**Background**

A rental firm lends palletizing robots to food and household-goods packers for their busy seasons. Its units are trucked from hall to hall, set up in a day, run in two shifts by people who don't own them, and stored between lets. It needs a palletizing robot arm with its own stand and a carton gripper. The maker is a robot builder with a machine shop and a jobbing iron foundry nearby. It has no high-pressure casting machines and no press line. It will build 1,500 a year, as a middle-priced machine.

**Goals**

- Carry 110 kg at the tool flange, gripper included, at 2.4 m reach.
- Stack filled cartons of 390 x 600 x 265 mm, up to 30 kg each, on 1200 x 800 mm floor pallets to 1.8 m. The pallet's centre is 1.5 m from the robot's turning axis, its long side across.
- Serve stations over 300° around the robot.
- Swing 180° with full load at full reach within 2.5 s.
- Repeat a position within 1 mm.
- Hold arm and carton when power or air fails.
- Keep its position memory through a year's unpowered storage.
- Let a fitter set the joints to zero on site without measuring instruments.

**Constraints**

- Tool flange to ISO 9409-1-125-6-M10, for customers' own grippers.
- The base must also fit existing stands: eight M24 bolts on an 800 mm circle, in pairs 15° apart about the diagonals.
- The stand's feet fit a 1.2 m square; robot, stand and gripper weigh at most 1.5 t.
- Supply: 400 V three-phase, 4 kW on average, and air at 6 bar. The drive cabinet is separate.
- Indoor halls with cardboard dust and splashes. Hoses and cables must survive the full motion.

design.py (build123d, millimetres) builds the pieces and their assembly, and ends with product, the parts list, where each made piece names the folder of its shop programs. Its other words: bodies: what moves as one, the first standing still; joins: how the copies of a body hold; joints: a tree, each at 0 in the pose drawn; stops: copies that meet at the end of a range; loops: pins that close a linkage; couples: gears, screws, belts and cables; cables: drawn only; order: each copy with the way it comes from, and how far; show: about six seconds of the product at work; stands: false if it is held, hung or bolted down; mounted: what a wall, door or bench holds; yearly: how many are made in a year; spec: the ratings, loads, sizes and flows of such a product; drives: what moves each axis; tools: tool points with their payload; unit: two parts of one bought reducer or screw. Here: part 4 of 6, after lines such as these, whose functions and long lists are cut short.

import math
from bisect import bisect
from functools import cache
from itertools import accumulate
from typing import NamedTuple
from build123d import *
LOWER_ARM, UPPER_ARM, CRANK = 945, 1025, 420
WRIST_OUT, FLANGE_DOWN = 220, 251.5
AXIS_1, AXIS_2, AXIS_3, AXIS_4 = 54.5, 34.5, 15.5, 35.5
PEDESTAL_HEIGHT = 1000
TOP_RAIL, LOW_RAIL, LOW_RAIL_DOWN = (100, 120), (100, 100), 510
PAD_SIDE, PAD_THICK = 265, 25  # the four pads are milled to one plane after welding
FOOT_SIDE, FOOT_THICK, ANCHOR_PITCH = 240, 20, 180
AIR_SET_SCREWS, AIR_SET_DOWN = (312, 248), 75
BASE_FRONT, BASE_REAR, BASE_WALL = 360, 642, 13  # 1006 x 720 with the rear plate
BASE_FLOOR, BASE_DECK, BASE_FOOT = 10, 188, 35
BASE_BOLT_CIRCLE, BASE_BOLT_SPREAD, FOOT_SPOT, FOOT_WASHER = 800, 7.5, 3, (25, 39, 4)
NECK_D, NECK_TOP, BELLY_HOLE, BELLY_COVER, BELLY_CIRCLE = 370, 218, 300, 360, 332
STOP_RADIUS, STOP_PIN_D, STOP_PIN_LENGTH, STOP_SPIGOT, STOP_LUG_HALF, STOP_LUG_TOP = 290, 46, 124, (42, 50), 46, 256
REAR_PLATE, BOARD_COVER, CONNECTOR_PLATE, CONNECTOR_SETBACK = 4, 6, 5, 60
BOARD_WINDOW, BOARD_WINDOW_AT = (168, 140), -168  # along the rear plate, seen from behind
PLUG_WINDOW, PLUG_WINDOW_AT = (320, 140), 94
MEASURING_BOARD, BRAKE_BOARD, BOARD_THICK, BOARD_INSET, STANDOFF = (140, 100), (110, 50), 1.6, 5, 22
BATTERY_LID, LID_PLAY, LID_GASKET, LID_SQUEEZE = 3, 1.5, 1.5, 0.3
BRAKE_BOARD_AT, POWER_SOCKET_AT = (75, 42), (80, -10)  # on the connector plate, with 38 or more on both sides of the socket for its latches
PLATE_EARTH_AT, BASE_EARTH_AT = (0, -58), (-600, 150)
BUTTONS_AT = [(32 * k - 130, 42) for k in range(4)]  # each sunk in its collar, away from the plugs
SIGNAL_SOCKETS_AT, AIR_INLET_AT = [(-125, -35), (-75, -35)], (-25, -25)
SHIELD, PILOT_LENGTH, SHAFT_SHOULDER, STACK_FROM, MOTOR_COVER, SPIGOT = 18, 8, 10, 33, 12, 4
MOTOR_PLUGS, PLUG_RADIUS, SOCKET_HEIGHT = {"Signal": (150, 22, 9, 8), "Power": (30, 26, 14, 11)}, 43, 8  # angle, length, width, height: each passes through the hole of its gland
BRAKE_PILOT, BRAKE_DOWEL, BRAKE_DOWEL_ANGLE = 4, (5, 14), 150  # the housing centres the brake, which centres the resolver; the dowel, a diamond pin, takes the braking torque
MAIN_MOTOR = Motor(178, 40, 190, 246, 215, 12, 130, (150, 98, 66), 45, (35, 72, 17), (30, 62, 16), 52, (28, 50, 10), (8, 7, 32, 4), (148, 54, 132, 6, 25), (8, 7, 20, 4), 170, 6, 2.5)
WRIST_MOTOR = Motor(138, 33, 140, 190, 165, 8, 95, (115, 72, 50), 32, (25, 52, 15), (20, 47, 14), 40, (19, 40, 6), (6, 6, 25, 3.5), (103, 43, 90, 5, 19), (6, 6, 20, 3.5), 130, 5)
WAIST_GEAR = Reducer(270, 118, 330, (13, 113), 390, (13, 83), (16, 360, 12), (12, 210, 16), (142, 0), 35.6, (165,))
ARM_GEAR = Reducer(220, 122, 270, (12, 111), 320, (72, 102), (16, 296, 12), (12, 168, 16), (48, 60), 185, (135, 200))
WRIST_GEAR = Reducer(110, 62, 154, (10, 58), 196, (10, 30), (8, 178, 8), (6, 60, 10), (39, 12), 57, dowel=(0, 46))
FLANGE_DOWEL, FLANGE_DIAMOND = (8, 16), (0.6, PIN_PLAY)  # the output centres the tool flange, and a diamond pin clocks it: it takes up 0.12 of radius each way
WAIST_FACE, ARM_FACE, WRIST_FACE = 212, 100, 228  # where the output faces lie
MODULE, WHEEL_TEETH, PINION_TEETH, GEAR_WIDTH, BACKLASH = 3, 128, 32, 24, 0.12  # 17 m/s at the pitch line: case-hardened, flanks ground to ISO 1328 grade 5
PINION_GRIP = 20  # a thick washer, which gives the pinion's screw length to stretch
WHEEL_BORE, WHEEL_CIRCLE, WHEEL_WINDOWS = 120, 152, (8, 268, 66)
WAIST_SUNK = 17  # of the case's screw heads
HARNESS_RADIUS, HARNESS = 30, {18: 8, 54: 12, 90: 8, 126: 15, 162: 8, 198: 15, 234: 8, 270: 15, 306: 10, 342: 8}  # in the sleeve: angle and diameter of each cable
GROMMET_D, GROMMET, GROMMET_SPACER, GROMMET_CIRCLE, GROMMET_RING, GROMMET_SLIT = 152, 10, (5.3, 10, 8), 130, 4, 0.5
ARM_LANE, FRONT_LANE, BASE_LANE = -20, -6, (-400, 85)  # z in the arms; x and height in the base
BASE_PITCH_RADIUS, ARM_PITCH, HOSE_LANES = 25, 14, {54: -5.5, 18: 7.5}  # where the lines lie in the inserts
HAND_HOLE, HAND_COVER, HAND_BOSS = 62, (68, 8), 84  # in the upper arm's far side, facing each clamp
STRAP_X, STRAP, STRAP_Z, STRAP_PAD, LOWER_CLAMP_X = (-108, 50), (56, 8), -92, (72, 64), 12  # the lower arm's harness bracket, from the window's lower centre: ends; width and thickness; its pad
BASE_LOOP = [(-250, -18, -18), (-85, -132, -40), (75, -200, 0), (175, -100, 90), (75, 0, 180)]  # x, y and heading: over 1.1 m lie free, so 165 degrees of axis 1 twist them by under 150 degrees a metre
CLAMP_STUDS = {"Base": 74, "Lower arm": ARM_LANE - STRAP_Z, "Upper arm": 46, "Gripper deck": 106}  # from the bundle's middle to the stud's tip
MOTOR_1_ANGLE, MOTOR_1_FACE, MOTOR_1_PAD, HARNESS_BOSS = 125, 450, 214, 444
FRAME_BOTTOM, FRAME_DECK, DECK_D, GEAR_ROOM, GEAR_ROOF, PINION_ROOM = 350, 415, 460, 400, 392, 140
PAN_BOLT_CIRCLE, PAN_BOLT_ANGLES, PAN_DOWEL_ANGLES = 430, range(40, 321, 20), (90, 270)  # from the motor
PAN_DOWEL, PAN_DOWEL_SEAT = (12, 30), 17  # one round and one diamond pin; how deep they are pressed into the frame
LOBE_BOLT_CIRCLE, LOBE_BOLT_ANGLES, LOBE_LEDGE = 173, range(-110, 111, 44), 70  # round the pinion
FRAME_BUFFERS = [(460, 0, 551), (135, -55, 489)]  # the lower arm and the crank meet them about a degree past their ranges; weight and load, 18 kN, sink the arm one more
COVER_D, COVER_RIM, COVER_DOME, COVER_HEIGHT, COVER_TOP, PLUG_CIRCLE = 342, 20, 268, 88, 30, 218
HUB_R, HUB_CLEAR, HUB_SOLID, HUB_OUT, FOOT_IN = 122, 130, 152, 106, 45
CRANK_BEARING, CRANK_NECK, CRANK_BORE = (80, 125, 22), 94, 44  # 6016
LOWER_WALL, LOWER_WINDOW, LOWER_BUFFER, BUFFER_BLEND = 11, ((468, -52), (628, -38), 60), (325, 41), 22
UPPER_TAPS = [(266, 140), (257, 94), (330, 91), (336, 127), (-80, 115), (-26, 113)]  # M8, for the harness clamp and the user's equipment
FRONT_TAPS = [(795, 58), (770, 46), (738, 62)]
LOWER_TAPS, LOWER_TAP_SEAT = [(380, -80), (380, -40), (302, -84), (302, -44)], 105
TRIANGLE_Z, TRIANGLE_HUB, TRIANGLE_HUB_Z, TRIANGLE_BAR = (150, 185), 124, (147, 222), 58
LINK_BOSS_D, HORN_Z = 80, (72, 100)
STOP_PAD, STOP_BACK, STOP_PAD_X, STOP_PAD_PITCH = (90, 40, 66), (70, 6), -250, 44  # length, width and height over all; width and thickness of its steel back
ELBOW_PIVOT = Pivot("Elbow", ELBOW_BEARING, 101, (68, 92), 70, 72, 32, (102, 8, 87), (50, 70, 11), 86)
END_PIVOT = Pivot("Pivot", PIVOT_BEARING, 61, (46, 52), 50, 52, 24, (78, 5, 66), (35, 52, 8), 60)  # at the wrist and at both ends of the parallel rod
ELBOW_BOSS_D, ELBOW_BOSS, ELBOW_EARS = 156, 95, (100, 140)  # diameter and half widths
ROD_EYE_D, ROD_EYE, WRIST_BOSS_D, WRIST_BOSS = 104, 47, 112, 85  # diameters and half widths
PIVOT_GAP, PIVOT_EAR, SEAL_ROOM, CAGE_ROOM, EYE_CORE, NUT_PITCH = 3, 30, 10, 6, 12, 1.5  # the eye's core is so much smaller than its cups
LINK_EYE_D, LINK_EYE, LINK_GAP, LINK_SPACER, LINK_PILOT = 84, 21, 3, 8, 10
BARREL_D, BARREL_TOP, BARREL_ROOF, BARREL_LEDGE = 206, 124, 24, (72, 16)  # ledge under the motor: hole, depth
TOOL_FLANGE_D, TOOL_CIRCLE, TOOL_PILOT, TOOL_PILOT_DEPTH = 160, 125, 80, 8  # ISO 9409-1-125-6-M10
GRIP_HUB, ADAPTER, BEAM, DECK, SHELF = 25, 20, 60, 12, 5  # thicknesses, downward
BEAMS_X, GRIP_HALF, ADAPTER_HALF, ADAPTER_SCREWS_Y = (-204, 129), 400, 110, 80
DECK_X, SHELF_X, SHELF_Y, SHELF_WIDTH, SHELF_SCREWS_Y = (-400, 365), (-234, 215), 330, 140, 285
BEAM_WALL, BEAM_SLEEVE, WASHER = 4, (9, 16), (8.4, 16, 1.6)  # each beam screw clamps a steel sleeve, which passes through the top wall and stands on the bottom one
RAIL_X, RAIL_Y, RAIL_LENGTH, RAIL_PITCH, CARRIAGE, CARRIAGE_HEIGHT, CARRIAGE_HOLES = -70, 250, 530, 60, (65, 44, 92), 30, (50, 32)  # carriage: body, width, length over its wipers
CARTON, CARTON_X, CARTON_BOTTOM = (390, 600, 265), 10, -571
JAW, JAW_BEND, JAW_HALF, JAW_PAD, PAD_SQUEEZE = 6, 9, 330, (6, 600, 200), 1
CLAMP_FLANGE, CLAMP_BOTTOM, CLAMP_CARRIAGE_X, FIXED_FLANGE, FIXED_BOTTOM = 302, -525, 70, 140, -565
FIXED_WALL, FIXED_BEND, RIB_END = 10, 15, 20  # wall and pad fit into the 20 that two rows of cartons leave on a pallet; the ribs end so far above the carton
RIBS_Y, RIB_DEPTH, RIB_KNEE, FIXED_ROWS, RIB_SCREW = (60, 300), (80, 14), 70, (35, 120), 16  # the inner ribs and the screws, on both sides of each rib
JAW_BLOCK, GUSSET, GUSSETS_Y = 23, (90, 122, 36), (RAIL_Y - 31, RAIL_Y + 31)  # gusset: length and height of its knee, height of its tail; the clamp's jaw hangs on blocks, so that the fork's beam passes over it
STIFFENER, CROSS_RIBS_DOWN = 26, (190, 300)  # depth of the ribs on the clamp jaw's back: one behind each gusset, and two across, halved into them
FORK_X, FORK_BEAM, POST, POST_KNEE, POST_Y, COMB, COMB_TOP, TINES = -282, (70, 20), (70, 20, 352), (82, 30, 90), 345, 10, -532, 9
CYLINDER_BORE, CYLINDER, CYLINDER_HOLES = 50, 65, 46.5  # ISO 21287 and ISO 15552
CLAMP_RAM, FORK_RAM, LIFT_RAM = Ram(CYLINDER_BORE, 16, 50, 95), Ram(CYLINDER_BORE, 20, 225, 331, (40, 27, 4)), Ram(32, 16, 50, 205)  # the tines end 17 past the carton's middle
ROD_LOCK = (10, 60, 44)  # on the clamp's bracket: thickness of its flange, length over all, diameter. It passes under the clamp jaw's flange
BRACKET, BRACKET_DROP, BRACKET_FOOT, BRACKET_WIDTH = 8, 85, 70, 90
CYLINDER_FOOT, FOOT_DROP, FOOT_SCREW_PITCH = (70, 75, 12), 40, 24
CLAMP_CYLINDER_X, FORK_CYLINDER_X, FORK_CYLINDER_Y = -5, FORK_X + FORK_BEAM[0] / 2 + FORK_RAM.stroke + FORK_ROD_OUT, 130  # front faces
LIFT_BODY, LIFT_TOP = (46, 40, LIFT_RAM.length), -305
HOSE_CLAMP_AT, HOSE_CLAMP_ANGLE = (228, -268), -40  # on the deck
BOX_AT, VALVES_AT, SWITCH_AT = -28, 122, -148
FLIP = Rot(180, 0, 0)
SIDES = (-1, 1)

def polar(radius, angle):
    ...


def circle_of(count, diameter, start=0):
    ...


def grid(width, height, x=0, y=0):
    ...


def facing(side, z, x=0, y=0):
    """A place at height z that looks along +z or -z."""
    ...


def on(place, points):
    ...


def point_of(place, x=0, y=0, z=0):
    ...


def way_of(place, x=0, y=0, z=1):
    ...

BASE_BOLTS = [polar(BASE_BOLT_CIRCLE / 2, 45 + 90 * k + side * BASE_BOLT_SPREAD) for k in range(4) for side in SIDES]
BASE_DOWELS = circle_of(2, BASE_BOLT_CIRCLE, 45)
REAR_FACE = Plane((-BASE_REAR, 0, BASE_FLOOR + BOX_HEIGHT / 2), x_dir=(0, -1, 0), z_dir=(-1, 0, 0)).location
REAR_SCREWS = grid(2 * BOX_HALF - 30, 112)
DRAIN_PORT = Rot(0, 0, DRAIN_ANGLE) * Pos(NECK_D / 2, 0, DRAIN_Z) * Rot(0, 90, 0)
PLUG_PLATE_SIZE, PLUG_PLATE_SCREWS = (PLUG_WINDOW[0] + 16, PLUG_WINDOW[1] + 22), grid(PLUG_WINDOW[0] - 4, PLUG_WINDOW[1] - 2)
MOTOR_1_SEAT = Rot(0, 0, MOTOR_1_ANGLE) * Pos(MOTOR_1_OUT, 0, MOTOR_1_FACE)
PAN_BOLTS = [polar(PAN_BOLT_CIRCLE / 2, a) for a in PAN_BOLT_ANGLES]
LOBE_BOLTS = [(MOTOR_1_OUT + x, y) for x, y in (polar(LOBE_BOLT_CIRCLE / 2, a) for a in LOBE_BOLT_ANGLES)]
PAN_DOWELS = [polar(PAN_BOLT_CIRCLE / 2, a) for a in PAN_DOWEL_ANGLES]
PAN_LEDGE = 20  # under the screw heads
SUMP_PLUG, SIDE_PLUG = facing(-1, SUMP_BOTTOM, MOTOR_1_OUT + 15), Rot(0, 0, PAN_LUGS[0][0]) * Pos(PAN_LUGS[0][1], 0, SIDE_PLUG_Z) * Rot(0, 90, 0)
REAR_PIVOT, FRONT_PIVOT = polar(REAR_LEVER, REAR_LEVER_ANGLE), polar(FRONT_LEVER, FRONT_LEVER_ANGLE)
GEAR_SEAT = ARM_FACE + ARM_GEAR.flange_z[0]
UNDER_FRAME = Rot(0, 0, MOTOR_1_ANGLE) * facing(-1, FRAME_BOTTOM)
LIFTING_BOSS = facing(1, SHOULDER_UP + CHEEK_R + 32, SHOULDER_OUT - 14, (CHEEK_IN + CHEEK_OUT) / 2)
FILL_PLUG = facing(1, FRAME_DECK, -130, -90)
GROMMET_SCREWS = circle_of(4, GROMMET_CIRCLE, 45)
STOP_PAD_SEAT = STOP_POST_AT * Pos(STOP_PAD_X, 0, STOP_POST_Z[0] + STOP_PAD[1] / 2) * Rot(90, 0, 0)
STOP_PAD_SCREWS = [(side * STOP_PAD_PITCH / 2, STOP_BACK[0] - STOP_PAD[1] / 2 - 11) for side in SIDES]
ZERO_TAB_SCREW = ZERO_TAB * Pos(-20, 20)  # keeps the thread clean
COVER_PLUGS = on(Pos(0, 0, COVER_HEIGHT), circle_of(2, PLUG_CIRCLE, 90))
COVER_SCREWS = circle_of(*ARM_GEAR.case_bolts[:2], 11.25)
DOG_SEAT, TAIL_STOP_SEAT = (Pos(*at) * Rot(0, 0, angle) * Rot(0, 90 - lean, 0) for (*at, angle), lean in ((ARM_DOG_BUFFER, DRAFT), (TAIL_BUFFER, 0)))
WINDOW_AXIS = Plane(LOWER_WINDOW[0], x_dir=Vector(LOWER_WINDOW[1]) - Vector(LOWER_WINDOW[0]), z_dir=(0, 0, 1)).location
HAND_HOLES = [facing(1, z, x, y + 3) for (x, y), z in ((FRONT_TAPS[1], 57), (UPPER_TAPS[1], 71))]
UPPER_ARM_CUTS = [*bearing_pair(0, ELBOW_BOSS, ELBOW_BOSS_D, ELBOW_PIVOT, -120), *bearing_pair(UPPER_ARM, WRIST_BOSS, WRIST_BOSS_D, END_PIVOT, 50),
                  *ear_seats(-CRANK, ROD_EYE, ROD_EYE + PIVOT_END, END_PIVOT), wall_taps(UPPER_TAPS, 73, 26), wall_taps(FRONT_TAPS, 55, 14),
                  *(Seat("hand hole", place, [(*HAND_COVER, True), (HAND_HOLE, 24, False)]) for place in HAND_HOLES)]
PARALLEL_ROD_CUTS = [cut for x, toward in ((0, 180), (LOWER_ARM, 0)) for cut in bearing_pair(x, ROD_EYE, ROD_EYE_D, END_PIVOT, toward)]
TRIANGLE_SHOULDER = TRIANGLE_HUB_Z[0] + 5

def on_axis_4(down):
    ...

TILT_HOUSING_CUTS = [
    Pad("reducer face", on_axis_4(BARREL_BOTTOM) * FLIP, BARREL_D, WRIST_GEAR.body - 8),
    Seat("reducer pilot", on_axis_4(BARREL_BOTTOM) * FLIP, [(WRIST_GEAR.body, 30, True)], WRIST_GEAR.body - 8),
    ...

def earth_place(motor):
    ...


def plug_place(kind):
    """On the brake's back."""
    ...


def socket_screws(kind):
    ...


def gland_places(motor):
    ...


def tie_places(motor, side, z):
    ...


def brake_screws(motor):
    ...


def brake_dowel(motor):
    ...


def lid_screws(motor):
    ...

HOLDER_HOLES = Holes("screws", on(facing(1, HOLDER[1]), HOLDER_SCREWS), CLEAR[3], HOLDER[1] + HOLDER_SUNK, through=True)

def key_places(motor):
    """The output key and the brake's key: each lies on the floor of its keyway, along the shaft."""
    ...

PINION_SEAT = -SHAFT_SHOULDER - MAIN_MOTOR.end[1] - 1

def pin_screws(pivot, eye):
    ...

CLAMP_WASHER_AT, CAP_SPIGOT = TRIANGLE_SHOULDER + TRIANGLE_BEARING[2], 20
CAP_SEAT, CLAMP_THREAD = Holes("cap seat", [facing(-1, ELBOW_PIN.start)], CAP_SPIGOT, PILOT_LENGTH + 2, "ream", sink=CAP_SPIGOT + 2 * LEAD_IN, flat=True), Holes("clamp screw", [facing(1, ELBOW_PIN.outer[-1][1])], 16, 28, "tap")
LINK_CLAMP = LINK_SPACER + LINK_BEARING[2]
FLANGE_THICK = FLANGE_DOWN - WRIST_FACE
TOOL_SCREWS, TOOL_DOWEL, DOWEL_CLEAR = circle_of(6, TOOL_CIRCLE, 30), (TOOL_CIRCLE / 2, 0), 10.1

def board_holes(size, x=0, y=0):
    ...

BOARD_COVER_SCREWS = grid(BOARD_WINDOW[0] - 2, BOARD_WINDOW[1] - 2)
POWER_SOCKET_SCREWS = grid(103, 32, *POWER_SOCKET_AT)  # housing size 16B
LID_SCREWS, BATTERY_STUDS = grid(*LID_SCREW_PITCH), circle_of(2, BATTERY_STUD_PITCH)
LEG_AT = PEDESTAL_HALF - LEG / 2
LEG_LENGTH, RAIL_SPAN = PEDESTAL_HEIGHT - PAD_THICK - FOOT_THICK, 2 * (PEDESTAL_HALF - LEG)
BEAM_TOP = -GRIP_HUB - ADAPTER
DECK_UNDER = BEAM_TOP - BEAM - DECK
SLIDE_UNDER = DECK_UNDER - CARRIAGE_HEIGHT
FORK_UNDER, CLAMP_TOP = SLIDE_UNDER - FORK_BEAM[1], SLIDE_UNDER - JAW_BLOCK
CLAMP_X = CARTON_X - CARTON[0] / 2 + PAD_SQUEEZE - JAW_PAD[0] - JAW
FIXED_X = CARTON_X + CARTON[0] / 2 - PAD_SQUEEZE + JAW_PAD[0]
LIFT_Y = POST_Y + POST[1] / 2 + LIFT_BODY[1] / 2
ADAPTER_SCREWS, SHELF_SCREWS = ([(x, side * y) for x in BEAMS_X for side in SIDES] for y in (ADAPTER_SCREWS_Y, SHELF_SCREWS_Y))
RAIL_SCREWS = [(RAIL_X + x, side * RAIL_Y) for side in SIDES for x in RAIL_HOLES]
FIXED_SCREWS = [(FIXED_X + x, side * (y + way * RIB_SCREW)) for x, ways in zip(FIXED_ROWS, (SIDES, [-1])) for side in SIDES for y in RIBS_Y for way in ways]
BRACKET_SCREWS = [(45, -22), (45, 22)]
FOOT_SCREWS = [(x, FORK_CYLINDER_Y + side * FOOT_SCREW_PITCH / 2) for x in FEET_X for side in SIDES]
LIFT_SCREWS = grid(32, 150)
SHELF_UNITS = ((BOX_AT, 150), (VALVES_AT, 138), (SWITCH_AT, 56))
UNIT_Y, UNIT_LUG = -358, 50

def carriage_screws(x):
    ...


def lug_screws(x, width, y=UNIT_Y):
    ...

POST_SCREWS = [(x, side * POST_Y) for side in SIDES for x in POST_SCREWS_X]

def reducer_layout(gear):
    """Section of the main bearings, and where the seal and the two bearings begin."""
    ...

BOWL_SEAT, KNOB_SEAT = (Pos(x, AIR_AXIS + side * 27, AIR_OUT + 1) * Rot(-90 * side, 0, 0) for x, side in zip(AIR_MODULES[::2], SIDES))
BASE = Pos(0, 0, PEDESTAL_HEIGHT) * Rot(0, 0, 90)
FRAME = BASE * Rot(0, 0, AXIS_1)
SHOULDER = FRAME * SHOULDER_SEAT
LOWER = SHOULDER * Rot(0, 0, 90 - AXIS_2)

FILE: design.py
ELBOW = LOWER * Pos(LOWER_ARM, 0) * Rot(0, 0, AXIS_2 - 90)
UPPER = ELBOW * Rot(0, 0, -AXIS_3)
WRIST = UPPER * Pos(UPPER_ARM, 0) * Rot(0, 0, AXIS_3)
CRANK_AT = SHOULDER * Rot(0, 0, -AXIS_3)
ROD = CRANK_AT * Pos(-CRANK, 0) * Rot(0, 0, AXIS_3 + 90 - AXIS_2)
LOWER_LINK = SHOULDER * Pos(*REAR_PIVOT, TRIANGLE_Z[1] + LINK_GAP + LINK_EYE) * Rot(0, 0, 90 - AXIS_2)
UPPER_LINK = ELBOW * Pos(*FRONT_PIVOT, TRIANGLE_Z[0] - LINK_GAP - LINK_EYE) * Rot(0, 0, -AXIS_3)
GRIPPER = WRIST * on_axis_4(FLANGE_DOWN) * Rot(0, 0, 180 + AXIS_4)
MOTORS = {1: FRAME * MOTOR_1_SEAT, 2: SHOULDER * facing(-1, -GEAR_SEAT - 30 - COVER_HEIGHT) * Rot(0, 0, 180),
          3: SHOULDER * facing(1, GEAR_SEAT + 30 + COVER_HEIGHT), 4: WRIST * on_axis_4(BARREL_TOP) * Rot(0, 0, -90)}
MOTOR_SIZES = {axis: ("Wrist", WRIST_MOTOR, "wrist") if axis == 4 else ("Main", MAIN_MOTOR, "frame") for axis in MOTORS}
REAR = BASE * REAR_FACE
BOARD_BAY = REAR * Pos(BOARD_WINDOW_AT, 0)
PLUGS = REAR * Pos(PLUG_WINDOW_AT, 0, -CONNECTOR_SETBACK)
BOARDS = {"Measuring board": BOARD_BAY * FLIP, "Brake board": PLUGS * facing(-1, 0, *BRAKE_BOARD_AT)}
EARTHS = [PLUGS * facing(-1, -CONNECTOR_PLATE, *PLATE_EARTH_AT) * Rot(0, 0, -90), BASE * Pos(*BASE_EARTH_AT, BASE_FLOOR + BASE_WALL)]
AIR_SET = Pos(0, -LEG_AT - TOP_RAIL[0] / 2, PEDESTAL_HEIGHT - PAD_THICK - AIR_SET_DOWN) * Rot(90, 0, 0)
LOWER_CLAMP, UPPER_CLAMPS = WINDOW_AXIS * Pos(LOWER_CLAMP_X, 0, ARM_LANE), [Pos(*FRONT_TAPS[1], FRONT_LANE), Pos(*UPPER_TAPS[1], ARM_LANE)]
UP, DOWN = (0, 0, 1), (0, 0, -1)

# ================================================================ where each copy goes, and in which order
PLACES, BODIES, JOINS, SCREWS, ORDER = {}, {"base": []}, [], {}, []


def copy(name, body, place, *joins):
    """Notes one copy, and its joins as (other copy, kind)."""
    PLACES.setdefault(name, []).append(place)
    label = f"{name}-{len(PLACES[name])}"
    BODIES.setdefault(body, []).append(label)
    JOINS.extend([label, *join] for join in joins)
    return label


def fit(steps, name, body, place, *joins, way=UP, travel=80):
    """One copy as one step; it comes from that way in its own coordinates."""
    label = copy(name, body, place, *joins)
    steps.append({"put": [label], "from": way_of(place, *way), "travel": travel} if steps else {"put": [label]})
    return label


def path_of(place, *moves):
    return [[round(b - a, 4) for a, b in zip(point_of(place), point_of(place, *move))] for move in moves]


def fit_along(steps, label, place, *moves):
    """The moves lead from its place out of the casting."""
    steps.append({"put": [label], "path": path_of(place, *moves)})


def from_aside(step, place, move):
    """The step's copies come in from that side before they go home."""
    way, travel = step.pop("from"), step.pop("travel")
    step["path"] = [[round(v * travel, 4) for v in way], *path_of(place, move)]


def fit_clamp(steps, name, insert, body, place, *moves, seat=None):
    """A harness clamp, its stud locked in the seat's thread; the insert is laid round the lines and into the open clamp, which is then screwed shut."""
    clamp = copy(f"{name} harness clamp", body, place, (seat or f"{name}-1", "glue"))
    fit_along(steps, clamp, place, *moves)
    fit_along(steps, copy(f"{insert} clamp insert", body, place * Plane.YZ.location, (clamp, "clamp")), place, *moves)


def fit_all(steps, labels, place, way=UP, travel=80):
    steps.append({"put": labels, "from": way_of(place, *way), "travel": travel} if steps else {"put": labels})
    return labels


def fit_group(steps, name, inner, place, way=UP, travel=300):
    steps += [{"group": name, "steps": inner}, {"put": ["@" + name], "from": way_of(place, *way), "travel": travel}]


def screw(steps, body, d, length, places, sunk=0, kind="Screw", locked=None):
    """locked: the copy in whose thread they are set with locking compound."""
    name = f"{kind} M{d}x{length}"
    SCREWS[name] = d, length
    return fit_all(steps, [copy(name, body, p * Pos(0, 0, -sunk), *[(locked, "glue")] * bool(locked)) for p in places], places[0], travel=length + sunk + 2)


def bearing(steps, name, place, outer, inner, way=UP, travel=80):
    """outer, inner: the ring's body, and the copy that it is pressed to, if any."""
    return fit_all(steps, [copy(f"{name} {side} ring", body, place, *((seat, "press") for seat in seats)) for side, (body, *seats) in (("outer", outer), ("inner", inner))], place, way, travel)


def reducer(name, gear, case_at, carrier_at, fixed, moving):
    _, seal, first, second = reducer_layout(gear)
    return [copy(f"{name} case", fixed, case_at), copy(f"{name} carrier", moving, carrier_at), copy(f"{name} lip seal", fixed, case_at * Pos(0, 0, seal)),
            copy(f"{name} O-ring", fixed, case_at * Pos(0, 0, gear.body_z[1] - 4)), *(copy(f"{name} main bearing", fixed, case_at * Pos(0, 0, z)) for z in (first, second)),
            *(copy(f"{name} face ring {bore}", moving, carrier_at * Pos(0, 0, 0.75)) for bore in gear.face_rings)]


def build_motor(axis, phase=0):
    """The steps that build one servo motor on the bench, but for its cover."""
    size, motor, body = MOTOR_SIZES[axis]
    at, moving, steps, spindle, front = MOTORS[axis], f"rotor {axis}", [], [], []
    spun = at * Rot(0, 0, phase)
    _, winding, wall, brake, _ = motor.stations
    name = lambda piece: f"{size} motor {piece}"
    housing = fit(steps, name("housing"), body, at)
    fit(steps, name("stator"), body, at, (housing, "glue"), way=DOWN, travel=120)  # bonded against its shoulder: aluminium grows away from a press fit when it is hot
    fit(steps, name("wave spring"), body, at * Pos(0, 0, winding + motor.rear[2]), way=DOWN, travel=140)
    shaft = fit(spindle, name("shaft"), moving, spun)
    fit(spindle, name("rotor"), moving, spun, (shaft, "press"), travel=200)
    outer = bearing(spindle, name("front bearing"), at * Pos(0, 0, SHIELD + SPIGOT - motor.front[2]), (body,), (moving, shaft), DOWN, 100)[0]
    bearing(spindle, name("rear bearing"), at * Pos(0, 0, winding), (body,), (moving, shaft), travel=120)
    fit(spindle, name("brake key"), moving, spun * key_places(motor)[1], (shaft, "press"))
    fit_group(steps, f"spindle {axis}", spindle, at, DOWN)
    shield = fit(front, name("shield"), body, at, (outer, "press"))
    fit(front, name("shaft seal"), body, at * facing(-1, 9 - PILOT_LENGTH), (shield, "press"))  # its lip faces the gear oil
    fit(front, name("flange O-ring"), body, at * Pos(0, 0, -PILOT_LENGTH / 2), way=DOWN)
    fit_group(steps, f"shield {axis}", front, at, DOWN, 120)  # on flange sealant
    screw(steps, body, motor.tie, 25, [at * p for p in tie_places(motor, -1, 0)], 7)
    fit(steps, "Earth terminal", body, at * earth_place(motor), travel=120)
    screw(steps, body, 5, 10, [at * earth_place(motor) * Pos(0, 0, 1)], kind="Bright screw")
    fit(steps, "Brake dowel", body, at * Pos(*brake_dowel(motor), wall - BRAKE_DOWEL[1] / 2) * Rot(0, 0, BRAKE_DOWEL_ANGLE), (housing, "press"), travel=120)
    fit_all(steps, [copy(name("brake"), body, at * Pos(0, 0, wall)), copy(name("brake disc"), moving, spun * Pos(0, 0, wall))], at, travel=100)
    screw(steps, body, motor.brake[3], 5 * round(motor.brake[1] / 5 + 2.8), on(at * Pos(0, 0, brake), brake_screws(motor)))
    fit(steps, "Resolver rotor", moving, spun * Pos(0, 0, brake + 4), (shaft, "glue"))
    resolver, back = [], at * Pos(0, 0, brake)
    holder = fit(resolver, "Resolver holder", body, back)
    fit(resolver, "Resolver stator", body, back * Pos(0, 0, 4), (holder, "glue"))
    fit_group(steps, f"resolver {axis}", resolver, at, travel=60)
    screw(steps, body, 3, 30, [back * p for p in HOLDER_HOLES.places])
    for kind in MOTOR_PLUGS:
        fit(steps, f"Motor {kind.lower()} socket", body, back * plug_place(kind), travel=40)
        screw(steps, body, 3, 8, on(back * plug_place(kind) * Pos(0, 0, 2), socket_screws(kind)))
    fit(steps, name("output key"), moving, spun * key_places(motor)[0], (shaft, "press"), travel=30)
    return steps


def connect_motors():
    """The harness comes with its glands and plugs on; each plug goes in through its gland's hole, and the cover then closes the motor."""
    for axis, (size, motor, body) in MOTOR_SIZES.items():
        at, lid, (*_, brake, end) = MOTORS[axis], [], motor.stations
        for kind, gland in zip(MOTOR_PLUGS, gland_places(motor)):
            fit(ORDER, f"Motor {kind.lower()} plug", body, at * Pos(0, 0, brake) * plug_place(kind), travel=40)
            fit(ORDER, f"{kind} cable gland", body, at * gland, travel=20)
        fit(lid, f"{size} motor cover", body, at)
        fit(lid, f"{size} motor cover O-ring", body, at * Pos(0, 0, end - PILOT_LENGTH / 2), way=DOWN)
        fit_group(ORDER, f"motor cover {axis}", lid, at, travel=60)
        screw(ORDER, body, motor.tie, 20, [at * p for p in lid_screws(motor).places], 5)


def build_pedestal():
    floor = Pos(0, 0, FOOT_THICK + LEG_LENGTH / 2)
    quarters = [Rot(0, 0, 90 * k) for k in range(4)]
    stand = lambda turn: fit(ORDER, "Pedestal leg", "base", turn * Pos(-LEG_AT, -LEG_AT) * floor * Rot(0, -90, 0), way=(1, 0, 0), travel=PEDESTAL_HEIGHT)
    stand(quarters[0])
    for k, turn in enumerate(quarters):  # MAG fillet welds
        if k < 3:
            stand(quarters[k + 1])
        legs = [(f"Pedestal leg-{n % 4 + 1}", "weld") for n in (k, k + 1)]
        for name, down in (("Pedestal top rail" if k else "Pedestal rear rail", PAD_THICK + TOP_RAIL[1] / 2), ("Pedestal low rail", LOW_RAIL_DOWN)):
            fit(ORDER, name, "base", turn * Pos(0, -LEG_AT, PEDESTAL_HEIGHT - down), *legs, way=(0, -1, 0), travel=200)
    for k, turn in enumerate(quarters):
        leg = (f"Pedestal leg-{k + 1}", "weld")
        fit(ORDER, "Pedestal foot", "base", turn * Pos(-LEG_AT, -LEG_AT), leg, way=(-1, 0, 0), travel=300)
        rails = ["Pedestal rear rail-1", *(f"Pedestal top rail-{n}" for n in (1, 2, 3))]
        fit(ORDER, "Pedestal pad", "base", turn * Rot(0, 0, 180) * Pos(0, 0, PEDESTAL_HEIGHT - PAD_THICK), leg, (rails[k], "weld"), (rails[k - 1], "weld"))
    for name, pad, p in zip(("Locating pin", "Diamond pin"), (4, 2), BASE_DOWELS):
        fit(ORDER, name, "base", BASE * Pos(*p, -24) * Rot(0, 0, 45), (f"Pedestal pad-{pad}", "press"))
    fit_all(ORDER, [copy("Air set", "base", AIR_SET), copy("Air set bowl", "base", AIR_SET * BOWL_SEAT), copy("Air set knob", "base", AIR_SET * KNOB_SEAT, ("Air set-1", "press"))], AIR_SET)
    screw(ORDER, "base", 6, 10, [AIR_SET * Pos(-y, 0, 4) for y in AIR_SET_SCREWS])


def build_base():
    base = fit(ORDER, "Base", "base", BASE)
    seats = on(BASE * Pos(0, 0, BASE_FOOT - FOOT_SPOT), BASE_BOLTS)
    fit_all(ORDER, [copy("Foot washer", "base", p) for p in seats], BASE, travel=20)
    screw(ORDER, "base", 24, 60, [p * Pos(0, 0, FOOT_WASHER[2]) for p in seats], kind="Foot bolt")
    fit_clamp(ORDER, "Base", "Base", "base", BASE * Pos(BASE_LANE[0], 0, BASE_LANE[1]), (0, 0, 20), (-280, 0, 0))
    fit(ORDER, "Drain valve", "base", BASE * DRAIN_PORT * Pos(0, 0, 2), (base, "glue"), travel=20)
    fit(ORDER, "Earth terminal", "base", EARTHS[1], way=(-1, 0, 0))
    screw(ORDER, "base", 5, 6, [EARTHS[1] * Pos(0, 0, 1)], kind="Bright screw")
    sleeve = []
    fit(sleeve, "Cable sleeve", "base", BASE, (base, "press"))
    fit(sleeve, "Sleeve O-ring", "base", BASE * Pos(0, 0, WAIST_FACE - 8), way=DOWN)
    fit_group(ORDER, "sleeve", sleeve, BASE, travel=80)


def build_axis_1():
    steps, pan = [], []
    turned_to_motor, face = FRAME * Rot(0, 0, MOTOR_1_ANGLE), Pos(0, 0, WAIST_FACE)
    frame = fit(steps, "Frame", "frame", FRAME)
    fit(steps, "Sleeve seal", "frame", FRAME * facing(-1, GEAR_ROOF + 14), (frame, "press"))
    for name, place in zip(("Pan dowel", "Pan diamond pin"), on(FRAME * UNDER_FRAME * Pos(0, 0, -PAN_DOWEL_SEAT), PAN_DOWELS)):
        fit(steps, name, "frame", place * Rot(0, 0, PAN_DOWEL_ANGLES[0]), (frame, "press"))
    fit(pan, "Gear pan", "frame", turned_to_motor)
    fit_all(pan, [*reducer("Waist reducer", WAIST_GEAR, turned_to_motor * face, BASE * face, "frame", "base"), copy("Waist reducer input", "centre gear", turned_to_motor * face)], FRAME, DOWN, 200)
    screw(pan, "frame", 12, 70, on(turned_to_motor * facing(-1, WAIST_FACE + WAIST_GEAR.flange_z[0]), circle_of(*WAIST_GEAR.case_bolts[:2])), WAIST_SUNK)
    fit(pan, "Centre gear", "centre gear", turned_to_motor * Pos(0, 0, FRAME_BOTTOM))
    screw(pan, "centre gear", 8, 30, on(turned_to_motor * Pos(0, 0, FRAME_BOTTOM + GEAR_WIDTH), circle_of(6, WHEEL_CIRCLE)), 9, locked="Waist reducer input-1")
    fit(pan, "Oil plug", "frame", turned_to_motor * SUMP_PLUG * Pos(0, 0, -2), travel=30)
    fit(pan, "Drain plug", "frame", turned_to_motor * SIDE_PLUG, travel=30)
    fit_group(steps, "waist gearbox", pan, FRAME, DOWN, 120)  # on flange sealant
    for ledge, points in ((PAN_LEDGE, PAN_BOLTS), (LOBE_LEDGE, LOBE_BOLTS)):
        screw(steps, "frame", 12, ledge + 20, on(FRAME * UNDER_FRAME * Pos(0, 0, ledge), points), kind="Painted screw")
    fit(steps, "Stop pin", "frame", FRAME * Pos(STOP_RADIUS, 0, FRAME_BOTTOM), way=DOWN)
    screw(steps, "frame", 12, 30, [FRAME * Pos(STOP_RADIUS, 0, FRAME_DECK)], 2, locked="Stop pin-1")
    fit(steps, "Oil plug", "frame", FRAME * FILL_PLUG * Pos(0, 0, -2), travel=30)
    for p in FRAME_BUFFERS:
        fit(steps, "Buffer", "frame", FRAME * Pos(*p), travel=40)
    screw(steps, "frame", 16, 20, [FRAME * LIFTING_BOSS], kind="Painted screw")
    screw(steps, "frame", 8, 10, [FRAME * ZERO_TAB_SCREW], kind="Painted screw")
    fit(steps, "Stop pad", "frame", FRAME * STOP_PAD_SEAT, travel=20)
    screw(steps, "frame", 8, 20, on(FRAME * STOP_PAD_SEAT * Pos(0, 0, STOP_BACK[1]), STOP_PAD_SCREWS))
    fit_group(ORDER, "turning frame", steps, FRAME)
    screw(ORDER, "base", 16, 60, on(BASE * facing(-1, BASE_DECK - BASE_WALL), circle_of(*WAIST_GEAR.output_bolts[:2])), 2)
    fit(ORDER, "Belly cover", "base", BASE * facing(-1, BASE_FLOOR + 2), travel=200)
    screw(ORDER, "base", 6, 12, on(BASE * facing(-1, BASE_FLOOR - 1), circle_of(6, BELLY_CIRCLE)))
    boss_top = FRAME * Pos(0, 0, HARNESS_BOSS)
    fit(ORDER, "Harness grommet", "frame", boss_top)  # the harness is drawn up through the sleeve first; squeezed to the spacers' height, the grommet grips it and its slits close
    fit_all(ORDER, [copy("Grommet spacer", "frame", p) for p in on(boss_top, GROMMET_SCREWS)], boss_top)
    fit(ORDER, "Grommet ring", "frame", boss_top * Pos(0, 0, GROMMET_SPACER[2]))
    screw(ORDER, "frame", 5, 20, on(boss_top * Pos(0, 0, GROMMET_SPACER[2] + GROMMET_RING), GROMMET_SCREWS))
    mesh = 180 / PINION_TEETH
    motor = build_motor(1, mesh - 90)
    fit(motor, "Pinion", "rotor 1", MOTORS[1] * Rot(0, 0, mesh), way=DOWN)
    fit(motor, "Pinion washer", "rotor 1", MOTORS[1] * facing(-1, PINION_SEAT))
    screw(motor, "rotor 1", 10, 40, [MOTORS[1] * facing(-1, PINION_SEAT - PINION_GRIP)], locked="Main motor shaft-1")
    fit_group(ORDER, "motor 1", motor, MOTORS[1], travel=600)


def taper_pair(steps, name, pivot, place, half, eye, seat, fork):
    """Two opposed bearings in an eye, packed with grease, with the spacer between their cones and a seal on each side."""
    for side in SIDES:
        face = place * facing(side, side * half)
        bearing(steps, f"{pivot.name} bearing", face * Pos(0, 0, -SEAL_ROOM - pivot.bearing[2]), (eye, seat), (fork,))
        fit(steps, f"{pivot.name} seal", eye, face * facing(-1, -1), (seat, "press"), way=DOWN)
        if side < 0:
            fit(steps, f"{name} spacer", fork, place, travel=2 * half)


def plug_ports(steps, body, at, cuts):
    for port in (place for cut in cuts if cut.name == "grease plugs" for place in cut.places):
        fit(steps, "Grease plug", body, at * port, travel=20)


def close_pivot(name, pivot, place, half, body):
    """The pin slides through fork and bearings and is screwed to the far ear; the nut, on removable locking compound, is tightened fully."""
    pin = fit(ORDER, f"{name} pin", body, place, travel=2 * half + 110)
    screw(ORDER, body, 6, 4 * round(pivot.flange[1] / 4 + 3), [place * p for p in pin_screws(pivot, half).places])
    fit(ORDER, f"{pivot.name} sleeve", body, place * facing(-1, -half))
    fit(ORDER, f"{pivot.name} lock nut", body, place * facing(-1, -half - pivot.ear - 1), (pin, "glue"), travel=30)
    return pin


ARM_INPUT, WRIST_INPUT = 105, 76  # from the motor's face to the input gear's tip


def build_shoulder():
    arms, crank = [], []
    fit(arms, "Lower arm", "lower arm", LOWER)
    strap = copy("Harness bracket", "lower arm", LOWER * WINDOW_AXIS * Pos(0, 0, STRAP_Z))
    fit_along(arms, strap, LOWER * WINDOW_AXIS, (0, 0, 10), (1 - STRAP_X[0], 0, 0), (0, 0, -80))
    screw(arms, "lower arm", 8, 25, [LOWER * facing(-1, -LOWER_TAP_SEAT, *p) for p in LOWER_TAPS[:2]], kind="Bright screw", locked=strap)
    fit_clamp(arms, "Lower arm", "Arm", "lower arm", LOWER * LOWER_CLAMP, (0, 0, 20), (40, -3, 0), (0, 0, 220), seat=strap)  # in the window
    fit(arms, "Buffer", "lower arm", LOWER * Pos(*LOWER_BUFFER) * Rot(-90, 0, 0), travel=40)
    for place in (DOG_SEAT, TAIL_STOP_SEAT):
        fit(arms, "Small buffer", "lower arm", LOWER * place, travel=30)
    screw(arms, "lower arm", 8, 10, [LOWER * facing(-1, -LOWER_TAP_SEAT, *p) for p in LOWER_TAPS[2:]], kind="Bright screw")
    spigot = fit(crank, "Crank", "crank", CRANK_AT)
    bearing(crank, "Crank bearing", LOWER * Pos(0, 0, -FOOT_IN - CRANK_BEARING[2]), ("lower arm",), ("crank", spigot), DOWN)  # its outer ring floats, as the reducers locate both arms
    fit_group(arms, "crank", crank, CRANK_AT, travel=250)
    ORDER.append({"group": "lower arm and crank", "steps": arms})
    fit_along(ORDER, "@lower arm and crank", SHOULDER, (95, 160, 0), (0, 300, 0))  # lowered in front of the cheeks, so that the crank's dog passes under the bracket
    for side, axis, body, at in ((-1, 2, "lower arm", LOWER), (1, 3, "crank", CRANK_AT)):
        face = facing(side, side * ARM_FACE)
        fit_all(ORDER, reducer("Arm reducer", ARM_GEAR, SHOULDER * face, at * face, "frame", body), SHOULDER * face, travel=150)
        screw(ORDER, body, 16, 130, on(at * face * Pos(0, 0, ARM_GEAR.length), circle_of(*ARM_GEAR.output_bolts[:2])), 17)
        cover = SHOULDER * face * Pos(0, 0, ARM_GEAR.flange_z[1])
        fit(ORDER, "Gearbox cover", "frame", cover)
        screw(ORDER, "frame", 12, 70, on(cover * Pos(0, 0, COVER_RIM), COVER_SCREWS), 6, "Painted screw")
        fit_all(ORDER, [copy("Oil plug", "frame", cover * p) for p in COVER_PLUGS], cover, travel=30)
        motor = build_motor(axis)
        fit(motor, "Arm reducer input", f"rotor {axis}", MOTORS[axis], way=DOWN)
        screw(motor, f"rotor {axis}", 10, 65, [MOTORS[axis] * facing(-1, -ARM_INPUT)], locked=f"Main motor shaft-{axis}")
        fit_group(ORDER, f"motor {axis}", motor, MOTORS[axis], travel=150)
    for axis in (1, 2, 3):
        screw(ORDER, "frame", 12, 35, on(MOTORS[axis] * Pos(0, 0, SHIELD), circle_of(4, MAIN_MOTOR.bolt_circle, 45)), kind="Painted screw")


def build_arms():
    arm, rod, triangle = [], [], []
    upper = fit(arm, "Upper arm", "upper arm", UPPER)
    for clamp in UPPER_CLAMPS:
        fit_clamp(arm, "Upper arm", "Arm", "upper arm", UPPER * clamp, (0, 0, 20), (0, 0, 140))
    fit(arm, "Slot liner", "upper arm", UPPER, (upper, "glue"), travel=20)
    for place in HAND_HOLES:
        fit(arm, "Hand hole cover", "upper arm", UPPER * place * Pos(0, 0, -HAND_COVER[1]), (upper, "press"), travel=20)
    taper_pair(arm, "Elbow", ELBOW_PIVOT, UPPER, ELBOW_BOSS, "upper arm", upper, "lower arm")
    taper_pair(arm, "Wrist", END_PIVOT, WRIST, WRIST_BOSS, "upper arm", upper, "wrist")
    plug_ports(arm, "upper arm", UPPER, UPPER_ARM_CUTS)
    fit_group(ORDER, "upper arm", arm, LOWER, (1, 0, 0))
    pin = close_pivot("Elbow", ELBOW_PIVOT, LOWER * Pos(LOWER_ARM, 0), ELBOW_BOSS, "lower arm")
    fit(ORDER, "Elbow cap", "lower arm", ELBOW * CAP_SEAT.places[0], (pin, "press"), travel=40)
    hub = fit(triangle, "Triangle", "triangle", ELBOW)
    bearing(triangle, "Triangle bearing", ELBOW * Pos(0, 0, TRIANGLE_SHOULDER), ("triangle", hub), ("lower arm",))
    fit(triangle, "Triangle circlip", "triangle", ELBOW * Pos(0, 0, CLAMP_WASHER_AT + 0.05))
    fit_group(ORDER, "triangle", triangle, ELBOW, travel=100)
    fit(ORDER, "Clamp washer", "lower arm", ELBOW * Pos(0, 0, CLAMP_WASHER_AT))
    screw(ORDER, "lower arm", 16, 30, [ELBOW * Pos(0, 0, CLAMP_WASHER_AT + 6)], locked=pin)
    fit(ORDER, "Triangle cover", "triangle", ELBOW * Pos(0, 0, TRIANGLE_HUB_Z[1] - 10), (hub, "press"))
    eye = fit(rod, "Parallel rod", "parallel rod", ROD)
    forks = [(CRANK_AT * Pos(-CRANK, 0), "crank"), (UPPER * Pos(-CRANK, 0), "upper arm")]
    for place, body in forks:
        taper_pair(rod, "Rod", END_PIVOT, place, ROD_EYE, "parallel rod", eye, body)
    plug_ports(rod, "parallel rod", ROD, PARALLEL_ROD_CUTS)
    fit_group(ORDER, "parallel rod", rod, CRANK_AT, (-1, 0, 0))
    for place, body in forks:
        close_pivot("Rod", END_PIVOT, place, ROD_EYE, body)


def build_wrist():
    steps, face = [], WRIST * on_axis_4(WRIST_FACE)
    fit(steps, "Tilt housing", "wrist", WRIST)
    fit_all(steps, reducer("Wrist reducer", WRIST_GEAR, face, GRIPPER * Pos(0, 0, FLANGE_THICK), "wrist", "gripper"), face, DOWN)
    screw(steps, "wrist", 8, 40, on(face * facing(-1, WRIST_GEAR.flange_z[0]), circle_of(*WRIST_GEAR.case_bolts[:2])))
    plug_ports(steps, "wrist", WRIST, TILT_HOUSING_CUTS)
    flange = []
    seat = fit(flange, "Tool flange", "gripper", GRIPPER)
    fit(flange, "Flange dowel", "gripper", GRIPPER * Pos(*WRIST_GEAR.dowel, FLANGE_THICK - FLANGE_DOWEL[1] / 2) * Rot(0, 0, 90), (seat, "press"))
    fit_group(steps, "tool flange", flange, GRIPPER, DOWN, 80)
    screw(steps, "gripper", 10, 20, on(GRIPPER * facing(-1, TOOL_PILOT_DEPTH), circle_of(*WRIST_GEAR.output_bolts[:2])), 10)
    motor = build_motor(4)
    fit(motor, "Wrist reducer input", "rotor 4", MOTORS[4], way=DOWN)
    screw(motor, "rotor 4", 6, 45, [MOTORS[4] * facing(-1, -WRIST_INPUT)], locked="Wrist motor shaft-1")
    fit_group(steps, "motor 4", motor, MOTORS[4], travel=450)
    screw(steps, "wrist", 8, 35, on(MOTORS[4] * Pos(0, 0, SHIELD), circle_of(4, WRIST_MOTOR.bolt_circle, 45)))
    fit_group(ORDER, "wrist", steps, WRIST, (1, 0, 0))
    close_pivot("Wrist", END_PIVOT, WRIST, WRIST_BOSS, "wrist")


def build_levelling():
    castings = {"frame": "Frame-1", "triangle": "Triangle-1", "wrist": "Tilt housing-1"}
    for name, body, at, ends in (("Lower link", "lower link", LOWER_LINK, (("frame", SHOULDER * facing(1, TRIANGLE_Z[1], *REAR_PIVOT)), ("triangle", ELBOW * facing(1, TRIANGLE_Z[1], *REAR_PIVOT)))),
                                 ("Upper link", "upper link", UPPER_LINK, (("triangle", ELBOW * facing(-1, TRIANGLE_Z[0], *FRONT_PIVOT)), ("wrist", WRIST * facing(1, HORN_Z[1] + 2, *FRONT_PIVOT))))):
        steps = []
        link = fit(steps, name, body, at)
        for carrier, place in ends:
            bearing(steps, "Link bearing", place * Pos(0, 0, LINK_SPACER), (body, link), (carrier,))
            fit(steps, "Link circlip", body, place * Pos(0, 0, LINK_CLAMP + 0.05))
            fit(steps, "Link spacer", carrier, place, way=DOWN)
        fit_group(ORDER, body, steps, at, (0, 1, 0))
        for carrier, place in ends:
            fit(ORDER, "Link pin", carrier, place, travel=58)
            screw(ORDER, carrier, 12, 55 if carrier == "triangle" else 50, [place * Pos(0, 0, 23)], locked=castings[carrier])
            fit(ORDER, "Link cover", body, place * Pos(0, 0, LINK_GAP + 2 * LINK_EYE - 7), (link, "press"), travel=20)

def build_connector_bay():
    """Plates, cover and collar are bolted on their masked, bare faces, inside a bead of sealant. The battery comes out with its lid, and unplugs through the hatch."""
    steps, bay, plugs, hatch = [], [], [], []
    fit(steps, "Rear plate", "base", REAR)
    cover = fit(bay, "Board cover", "base", BOARD_BAY * Pos(0, 0, -BOARD_COVER))
    panel = fit(plugs, "Connector plate", "base", PLUGS * Pos(0, 0, -CONNECTOR_PLATE))
    for (name, place), group, size, sheet in zip(BOARDS.items(), (bay, plugs), (MEASURING_BOARD, BRAKE_BOARD), (cover, panel)):
        fit_all(group, [copy("Board standoff", "base", p, (sheet, "press")) for p in on(place, board_holes(size))], place, travel=20)
        fit(group, name, "base", place * Pos(0, 0, STANDOFF))
        screw(group, "base", 3, 8, on(place * Pos(0, 0, STANDOFF + BOARD_THICK), board_holes(size)))
    fit(plugs, "Power socket", "base", PLUGS * Pos(*POWER_SOCKET_AT))
    screw(plugs, "base", 4, 10, on(PLUGS * Pos(0, 0, 5), POWER_SOCKET_SCREWS))
    for name, points in (("Signal socket", SIGNAL_SOCKETS_AT), ("Air inlet", [AIR_INLET_AT]), ("Brake release button", BUTTONS_AT)):
        fit_all(plugs, [copy(name, "base", p) for p in on(PLUGS, points)], PLUGS)
    fit(plugs, "Earth terminal", "base", EARTHS[0])
    screw(plugs, "base", 5, 6, [EARTHS[0] * Pos(0, 0, 1)], kind="Bright screw")
    fit(plugs, "Connector collar", "base", PLUGS)
    screw(plugs, "base", 6, 16, on(PLUGS * facing(-1, -CONNECTOR_PLATE), PLUG_PLATE_SCREWS))
    for name, group, at, points, length in (("board bay", bay, BOARD_WINDOW_AT, BOARD_COVER_SCREWS, 10), ("connector panel", plugs, PLUG_WINDOW_AT, PLUG_PLATE_SCREWS, 16)):
        fit_group(steps, name, group, REAR, DOWN, 80)
        screw(steps, "base", 6, length, on(REAR * Pos(at, 0, REAR_PLATE), points), kind="Bright screw")
    fit_group(ORDER, "rear plate", steps, REAR, travel=150)
    screw(ORDER, "base", 6, 16, on(REAR * Pos(0, 0, REAR_PLATE), REAR_SCREWS), kind="Bright screw")
    under = BOARD_BAY * Pos(0, 0, LID_GASKET - LID_SQUEEZE)
    lid = fit(hatch, "Battery lid", "base", under)
    fit_all(hatch, [copy("Battery stud", "base", p, (lid, "press")) for p in on(under * facing(-1, BATTERY_LID), BATTERY_STUDS)], under, travel=20)
    fit(hatch, "Battery", "base", under * FLIP, travel=20)
    fit_all(hatch, [copy("Battery nut", "base", p) for p in on(under * facing(-1, -2), BATTERY_STUDS)], under, DOWN, 20)
    fit(ORDER, "Lid gasket", "base", BOARD_BAY, travel=20)
    fit_group(ORDER, "battery lid", hatch, under, travel=40)
    fit_all(ORDER, [copy("Lid screw", "base", p) for p in on(under * Pos(0, 0, BATTERY_LID), LID_SCREWS)], under, travel=20)


CLAMP_MOUNT = GRIPPER * facing(-1, DECK_UNDER, CLAMP_CYLINDER_X - BRACKET)
CLAMP_FRONT = GRIPPER * Plane((CLAMP_CYLINDER_X, 0, DECK_UNDER - BRACKET_DROP), x_dir=UP, z_dir=(-1, 0, 0)).location
FORK_FRONT = GRIPPER * Plane((FORK_CYLINDER_X, FORK_CYLINDER_Y, DECK_UNDER - FOOT_DROP), x_dir=(0, 1, 0), z_dir=(-1, 0, 0)).location
CLAMP_REACH, FORK_REACH, LIFT_REACH = CLAMP_CYLINDER_X - CLAMP_X - JAW, FORK_CYLINDER_X - FORK_X - FORK_BEAM[0] / 2, LIFT_TOP - LIFT_BODY[2] - COMB_TOP
LIFTS = [GRIPPER * Pos(FORK_X, side * LIFT_Y, LIFT_TOP - LIFT_BODY[2]) for side in SIDES]
HOSE_CLAMP = GRIPPER * Pos(*HOSE_CLAMP_AT, DECK_UNDER + 1 + CLAMP_STUDS["Gripper deck"]) * Rot(0, 0, HOSE_CLAMP_ANGLE)


def hang_cylinders(steps):
    pair = lambda name, front, reach: [copy(f"{name} cylinder", "gripper", front), copy(f"{name} piston rod", name.lower(), front * Pos(0, 0, reach))]
    corners, unit = grid(CYLINDER_HOLES, CYLINDER_HOLES), []
    fit(steps, "Cylinder bracket", "gripper", CLAMP_MOUNT)
    screw(steps, "gripper", 8, 20, on(CLAMP_MOUNT * Pos(0, 0, BRACKET), BRACKET_SCREWS))
    fit_all(steps, pair("Clamp", CLAMP_FRONT, CLAMP_REACH), CLAMP_FRONT, DOWN, CLAMP_REACH + 5)
    fit(steps, "Clamp rod lock", "gripper", CLAMP_FRONT * Pos(0, 0, BRACKET), travel=CLAMP_REACH + 5)
    screw(steps, "gripper", 8, 30, on(CLAMP_FRONT * Pos(0, 0, BRACKET + ROD_LOCK[0]), corners))
    fit_all(unit, pair("Fork", FORK_FRONT, FORK_REACH), FORK_FRONT)
    for end in (FORK_FRONT * Rot(0, 0, 180), FORK_FRONT * facing(-1, -FORK_RAM.length)):
        fit(unit, "Cylinder foot", "gripper", end, travel=FORK_REACH + 5)
        screw(unit, "gripper", 8, 25, on(end * Pos(0, 0, CYLINDER_FOOT[2]), corners))
    fit_group(steps, "fork cylinder", unit, GRIPPER, DOWN, 150)


def on_washers(steps, length, places, grip=0, locked=None):
    """Screws M8 of the gripper; through that grip they take a lock nut."""
    fit_all(steps, [copy("Washer M8", "gripper", p) for p in places], places[0], travel=10)
    screw(steps, "gripper", 8, length, [p * Pos(0, 0, WASHER[2]) for p in places], locked=locked)
    for name, z in (("Washer M8", grip), ("Lock nut M8", grip + WASHER[2])) * bool(grip):
        fit_all(steps, [copy(name, "gripper", p * facing(-1, -z)) for p in places], places[0], DOWN, 18)


def build_gripper():
    steps, fixed, clamp, fork = [], [], [], []
    level = lambda z, side=1: GRIPPER * facing(side, z)
    fit(steps, "Gripper deck", "gripper", level(DECK_UNDER))
    for side in SIDES:
        under = lambda x: GRIPPER * facing(-1, DECK_UNDER, x, side * RAIL_Y)
        fit_all(steps, [copy("Guide rail", "gripper", under(RAIL_X)), copy("Guide carriage", "clamp", under(CLAMP_CARRIAGE_X)), copy("Guide carriage", "fork", under(FORK_X))], under(0))
    screw(steps, "gripper", 6, 16, on(level(DECK_UNDER + DECK), RAIL_SCREWS), 6.5)
    hang_cylinders(steps)
    screw(steps, "gripper", 6, 16, on(level(DECK_UNDER + DECK), FOOT_SCREWS), 6.5)
    fit_all(steps, [copy("Gripper beam", "gripper", GRIPPER * Pos(x, 0, BEAM_TOP - BEAM / 2)) for x in BEAMS_X], GRIPPER)
    fit_all(steps, [copy("Beam sleeve", "gripper", p) for p in on(level(BEAM_TOP - BEAM + BEAM_WALL), ADAPTER_SCREWS + SHELF_SCREWS)], GRIPPER)
    fit(steps, "Valve shelf", "gripper", level(BEAM_TOP))
    on_washers(steps, 100, on(level(BEAM_TOP + SHELF), SHELF_SCREWS[::2]), SHELF + BEAM + DECK)
    on_washers(steps, 90, on(level(BEAM_TOP), SHELF_SCREWS[1::2]), BEAM + DECK)
    fit_clamp(steps, "Gripper deck", "Gripper", "gripper", HOSE_CLAMP, (0, 0, 20))
    for name, (x, width) in zip(("Terminal box", "Valve manifold", "Pressure switch"), SHELF_UNITS):
        place = level(BEAM_TOP + SHELF) * Pos(x, UNIT_Y)
        fit_all(steps, [copy(name, "gripper", place), *(copy("Solenoid valve", "gripper", place * Pos(42 * k, 0, 22)) for k in (-1, 0, 1) if x == VALVES_AT)], place)
        screw(steps, "gripper", 5, 10, on(level(BEAM_TOP + SHELF + 5), lug_screws(x, width)))
    fit_all(steps, [copy("Jaw block", "clamp", GRIPPER * Pos(CLAMP_CARRIAGE_X, side * RAIL_Y, CLAMP_TOP)) for side in SIDES], GRIPPER, DOWN)
    for group, name, rib, ribs_y, body, x, z, pad in ((clamp, "Clamp jaw", "Jaw gusset", GUSSETS_Y, "clamp", CLAMP_X, CLAMP_TOP, JAW), (fixed, "Fixed jaw", "Jaw rib", RIBS_Y, "gripper", FIXED_X, DECK_UNDER, -JAW_PAD[0])):
        place = GRIPPER * facing(-1, z, x)
        jaw = fit(group, name, body, place)
        rows, wall = [side * y for y in ribs_y for side in SIDES], JAW if group is clamp else FIXED_WALL
        for y in rows:  # TIG fillet welds
            fit(group, rib, body, place * Pos(wall, y + JAW / 2, wall) * Rot(90, 0, 0), (jaw, "weld"), way=(1, 0, 0), travel=120)
        if group is clamp:
            back = place * Rot(0, 0, 180)
            uprights = [fit(group, "Jaw stiffener", body, back * Pos(0, y + JAW / 2) * Rot(90, 0, 0), (jaw, "weld"), way=(1, 0, 0)) for y in rows]
            for down in CROSS_RIBS_DOWN:
                fit(group, "Jaw cross rib", body, back * Pos(0, 0, down - JAW / 2), *((other, "weld") for other in (jaw, *uprights)), way=(1, 0, 0))
        fit(group, "Jaw pad", body, GRIPPER * Pos(x + pad, 0, CLAMP_BOTTOM + 10 + JAW_PAD[2] / 2) * Plane.YZ.location, (jaw, "glue"), way=UP if pad > 0 else DOWN, travel=120)
        fit_group(steps, name.lower(), group, place, (-1, 0, 0) if pad > 0 else UP)
    screw(steps, "clamp", 5, 35, on(level(CLAMP_TOP - JAW, -1), carriage_screws(CLAMP_CARRIAGE_X)))
    on_washers(steps, 25, on(level(DECK_UNDER - FIXED_WALL, -1), FIXED_SCREWS), locked="Gripper deck-1")
    screw(steps, "clamp", 10, 25, [CLAMP_FRONT * Pos(0, 0, CLAMP_REACH + JAW)], locked="Clamp piston rod-1")
    fit(fork, "Fork beam", "fork", level(FORK_UNDER) * Pos(FORK_X, 0))
    fit_all(fork, [copy("Fork post", "fork", GRIPPER * Pos(FORK_X, side * POST_Y + POST[1] / 2, FORK_UNDER) * Rot(90, 0, 0)) for side in SIDES], GRIPPER, DOWN)
    screw(fork, "fork", 8, 40, on(level(SLIDE_UNDER) * Pos(FORK_X, 0), POST_SCREWS))
    for side, place in zip(SIDES, LIFTS):
        fit_all(fork, [copy("Lift cylinder", "fork", place), copy("Lift piston rod", "comb", place * facing(-1, -LIFT_REACH))], place, (0, side, 0))
        screw(fork, "fork", 6, 55, on(place * Pos(0, side * LIFT_BODY[1] / 2, LIFT_BODY[2] / 2) * Rot(-90 * side, 0, 0), LIFT_SCREWS))
    fit_group(steps, "fork", fork, GRIPPER, (-1, 0, 0))
    screw(steps, "fork", 5, 20, on(level(FORK_UNDER, -1), carriage_screws(FORK_X)), 6)
    screw(steps, "fork", 10, 90, [FORK_FRONT * Pos(0, 0, FORK_REACH + FORK_BEAM[0])], locked="Fork piston rod-1")
    fit(steps, "Fork comb", "comb", level(COMB_TOP - COMB) * Pos(FORK_X, 0), way=DOWN)
    for k, side in enumerate(SIDES, 1):
        screw(steps, "comb", 10, 25, [GRIPPER * facing(-1, COMB_TOP - COMB, FORK_X, side * LIFT_Y)], locked=f"Lift piston rod-{k}")
    hub = []
    fit(hub, "Gripper hub", "gripper", GRIPPER)
    fit(hub, "Tool dowel", "gripper", GRIPPER * facing(-1, 10, *TOOL_DOWEL), ("Gripper hub-1", "glue"))
    fit_group(ORDER, "gripper hub", hub, GRIPPER, DOWN, 80)
    fit(ORDER, "Gripper adapter", "gripper", level(BEAM_TOP), way=DOWN)
    screw(ORDER, "gripper", 10, 60, on(level(BEAM_TOP, -1), TOOL_SCREWS))
    fit_group(ORDER, "gripper", steps, GRIPPER, DOWN, 150)
    for side, pair in zip(SIDES, (ADAPTER_SCREWS[:2], ADAPTER_SCREWS[2:])):
        on_washers(ORDER, 110, on(level(-GRIP_HUB), pair), ADAPTER + BEAM + DECK)
        from_aside(ORDER[-3], GRIPPER, (side * 200, 0, 0))
        for step in ORDER[-2:]:  # washers and nuts, between the deck and the fork's beam
            from_aside(step, GRIPPER, (DECK_X[0] - 50 - pair[0][0], 0, 0))
    fit(ORDER, "Carton", "gripper", GRIPPER * Pos(CARTON_X, 0, CARTON_BOTTOM), way=DOWN, travel=300)


build_pedestal()
build_base()
build_axis_1()
build_shoulder()
build_arms()
build_wrist()
build_levelling()
connect_motors()
build_connector_bay()
build_gripper()


# ================================================================ cables and hoses
CABLES = []
SHEATH, BLUE, RED, GREY, GREEN = "black rubber", "#1f7fd0 plastic", "#d8404c plastic", "light grey plastic", "#7fb02a plastic"


def via(body, place, *points):
    """Points of a cable on one body; three more numbers give its direction there."""
    return [(body, point_of(place, *p[:3]), way_of(place, *p[3:]) if p[3:] else None) for p in points]


def cable(d, finish, *runs):
    stops = [stop for run in runs for stop in run]
    legs = [(Vector(b[1]) - Vector(a[1])).normalized() for a, b in zip(stops, stops[1:])]
    ways = [(a + b).normalized() for a, b in zip([legs[0], *legs], [*legs, legs[-1]])]
    CABLES.append({"d": d, "finish": finish, "through": [[body, point, given or [round(v, 4) for v in way]] for (body, point, given), way in zip(stops, ways)]})


def harness(start, angle, *runs):
    """From the connector bay through the clamp on the base's floor, round a loose loop, and up through axis 1 to the grommet, at that angle on the frame.
    It lies untwisted with axis 1 in the middle of its range."""
    clamp_x, middle = BASE_LANE
    twisted = lambda k: angle + AXIS_1 * k / (len(BASE_LOOP) + 3)

    def lying(x, y, heading, radius, turn):
        up, right = polar(radius, turn)
        return via("base", BASE * Pos(x, y, middle) * Rot(0, 0, heading), (0, -right, up, 1, 0, 0))

    cable(HARNESS[angle], {18: GREY, 54: BLUE}.get(angle, SHEATH), start,
          *(lying(clamp_x + 12 * side, 0, 0, BASE_PITCH_RADIUS, angle) for side in SIDES), *(lying(*at, HARNESS_RADIUS, twisted(k)) for k, at in enumerate(BASE_LOOP, 1)),
          via("base", BASE, (*polar(HARNESS_RADIUS, twisted(len(BASE_LOOP) + 1)), middle + BASE_LOOP[-1][0], *UP)),
          via("frame", FRAME, *((*polar(HARNESS_RADIUS, angle), z, *UP) for z in (HARNESS_BOSS - 10, HARNESS_BOSS + GROMMET))), *runs)


def from_plate(x, y, behind=20):
    return via("base", PLUGS, (x, y, -behind, *DOWN))


def at_socket(board, point, way=UP):
    return via("base", BOARDS[board], (*point, STANDOFF + BOARD_THICK, *way))


def in_gland(axis, kind, *depths):
    _, motor, body = MOTOR_SIZES[axis]
    return via(body, MOTORS[axis] * gland_places(motor)[kind == "Power"], *((0, 0, -depth, *DOWN) for depth in depths))


def into_motor(axis, kind):
    return in_gland(axis, kind, -28, 12)
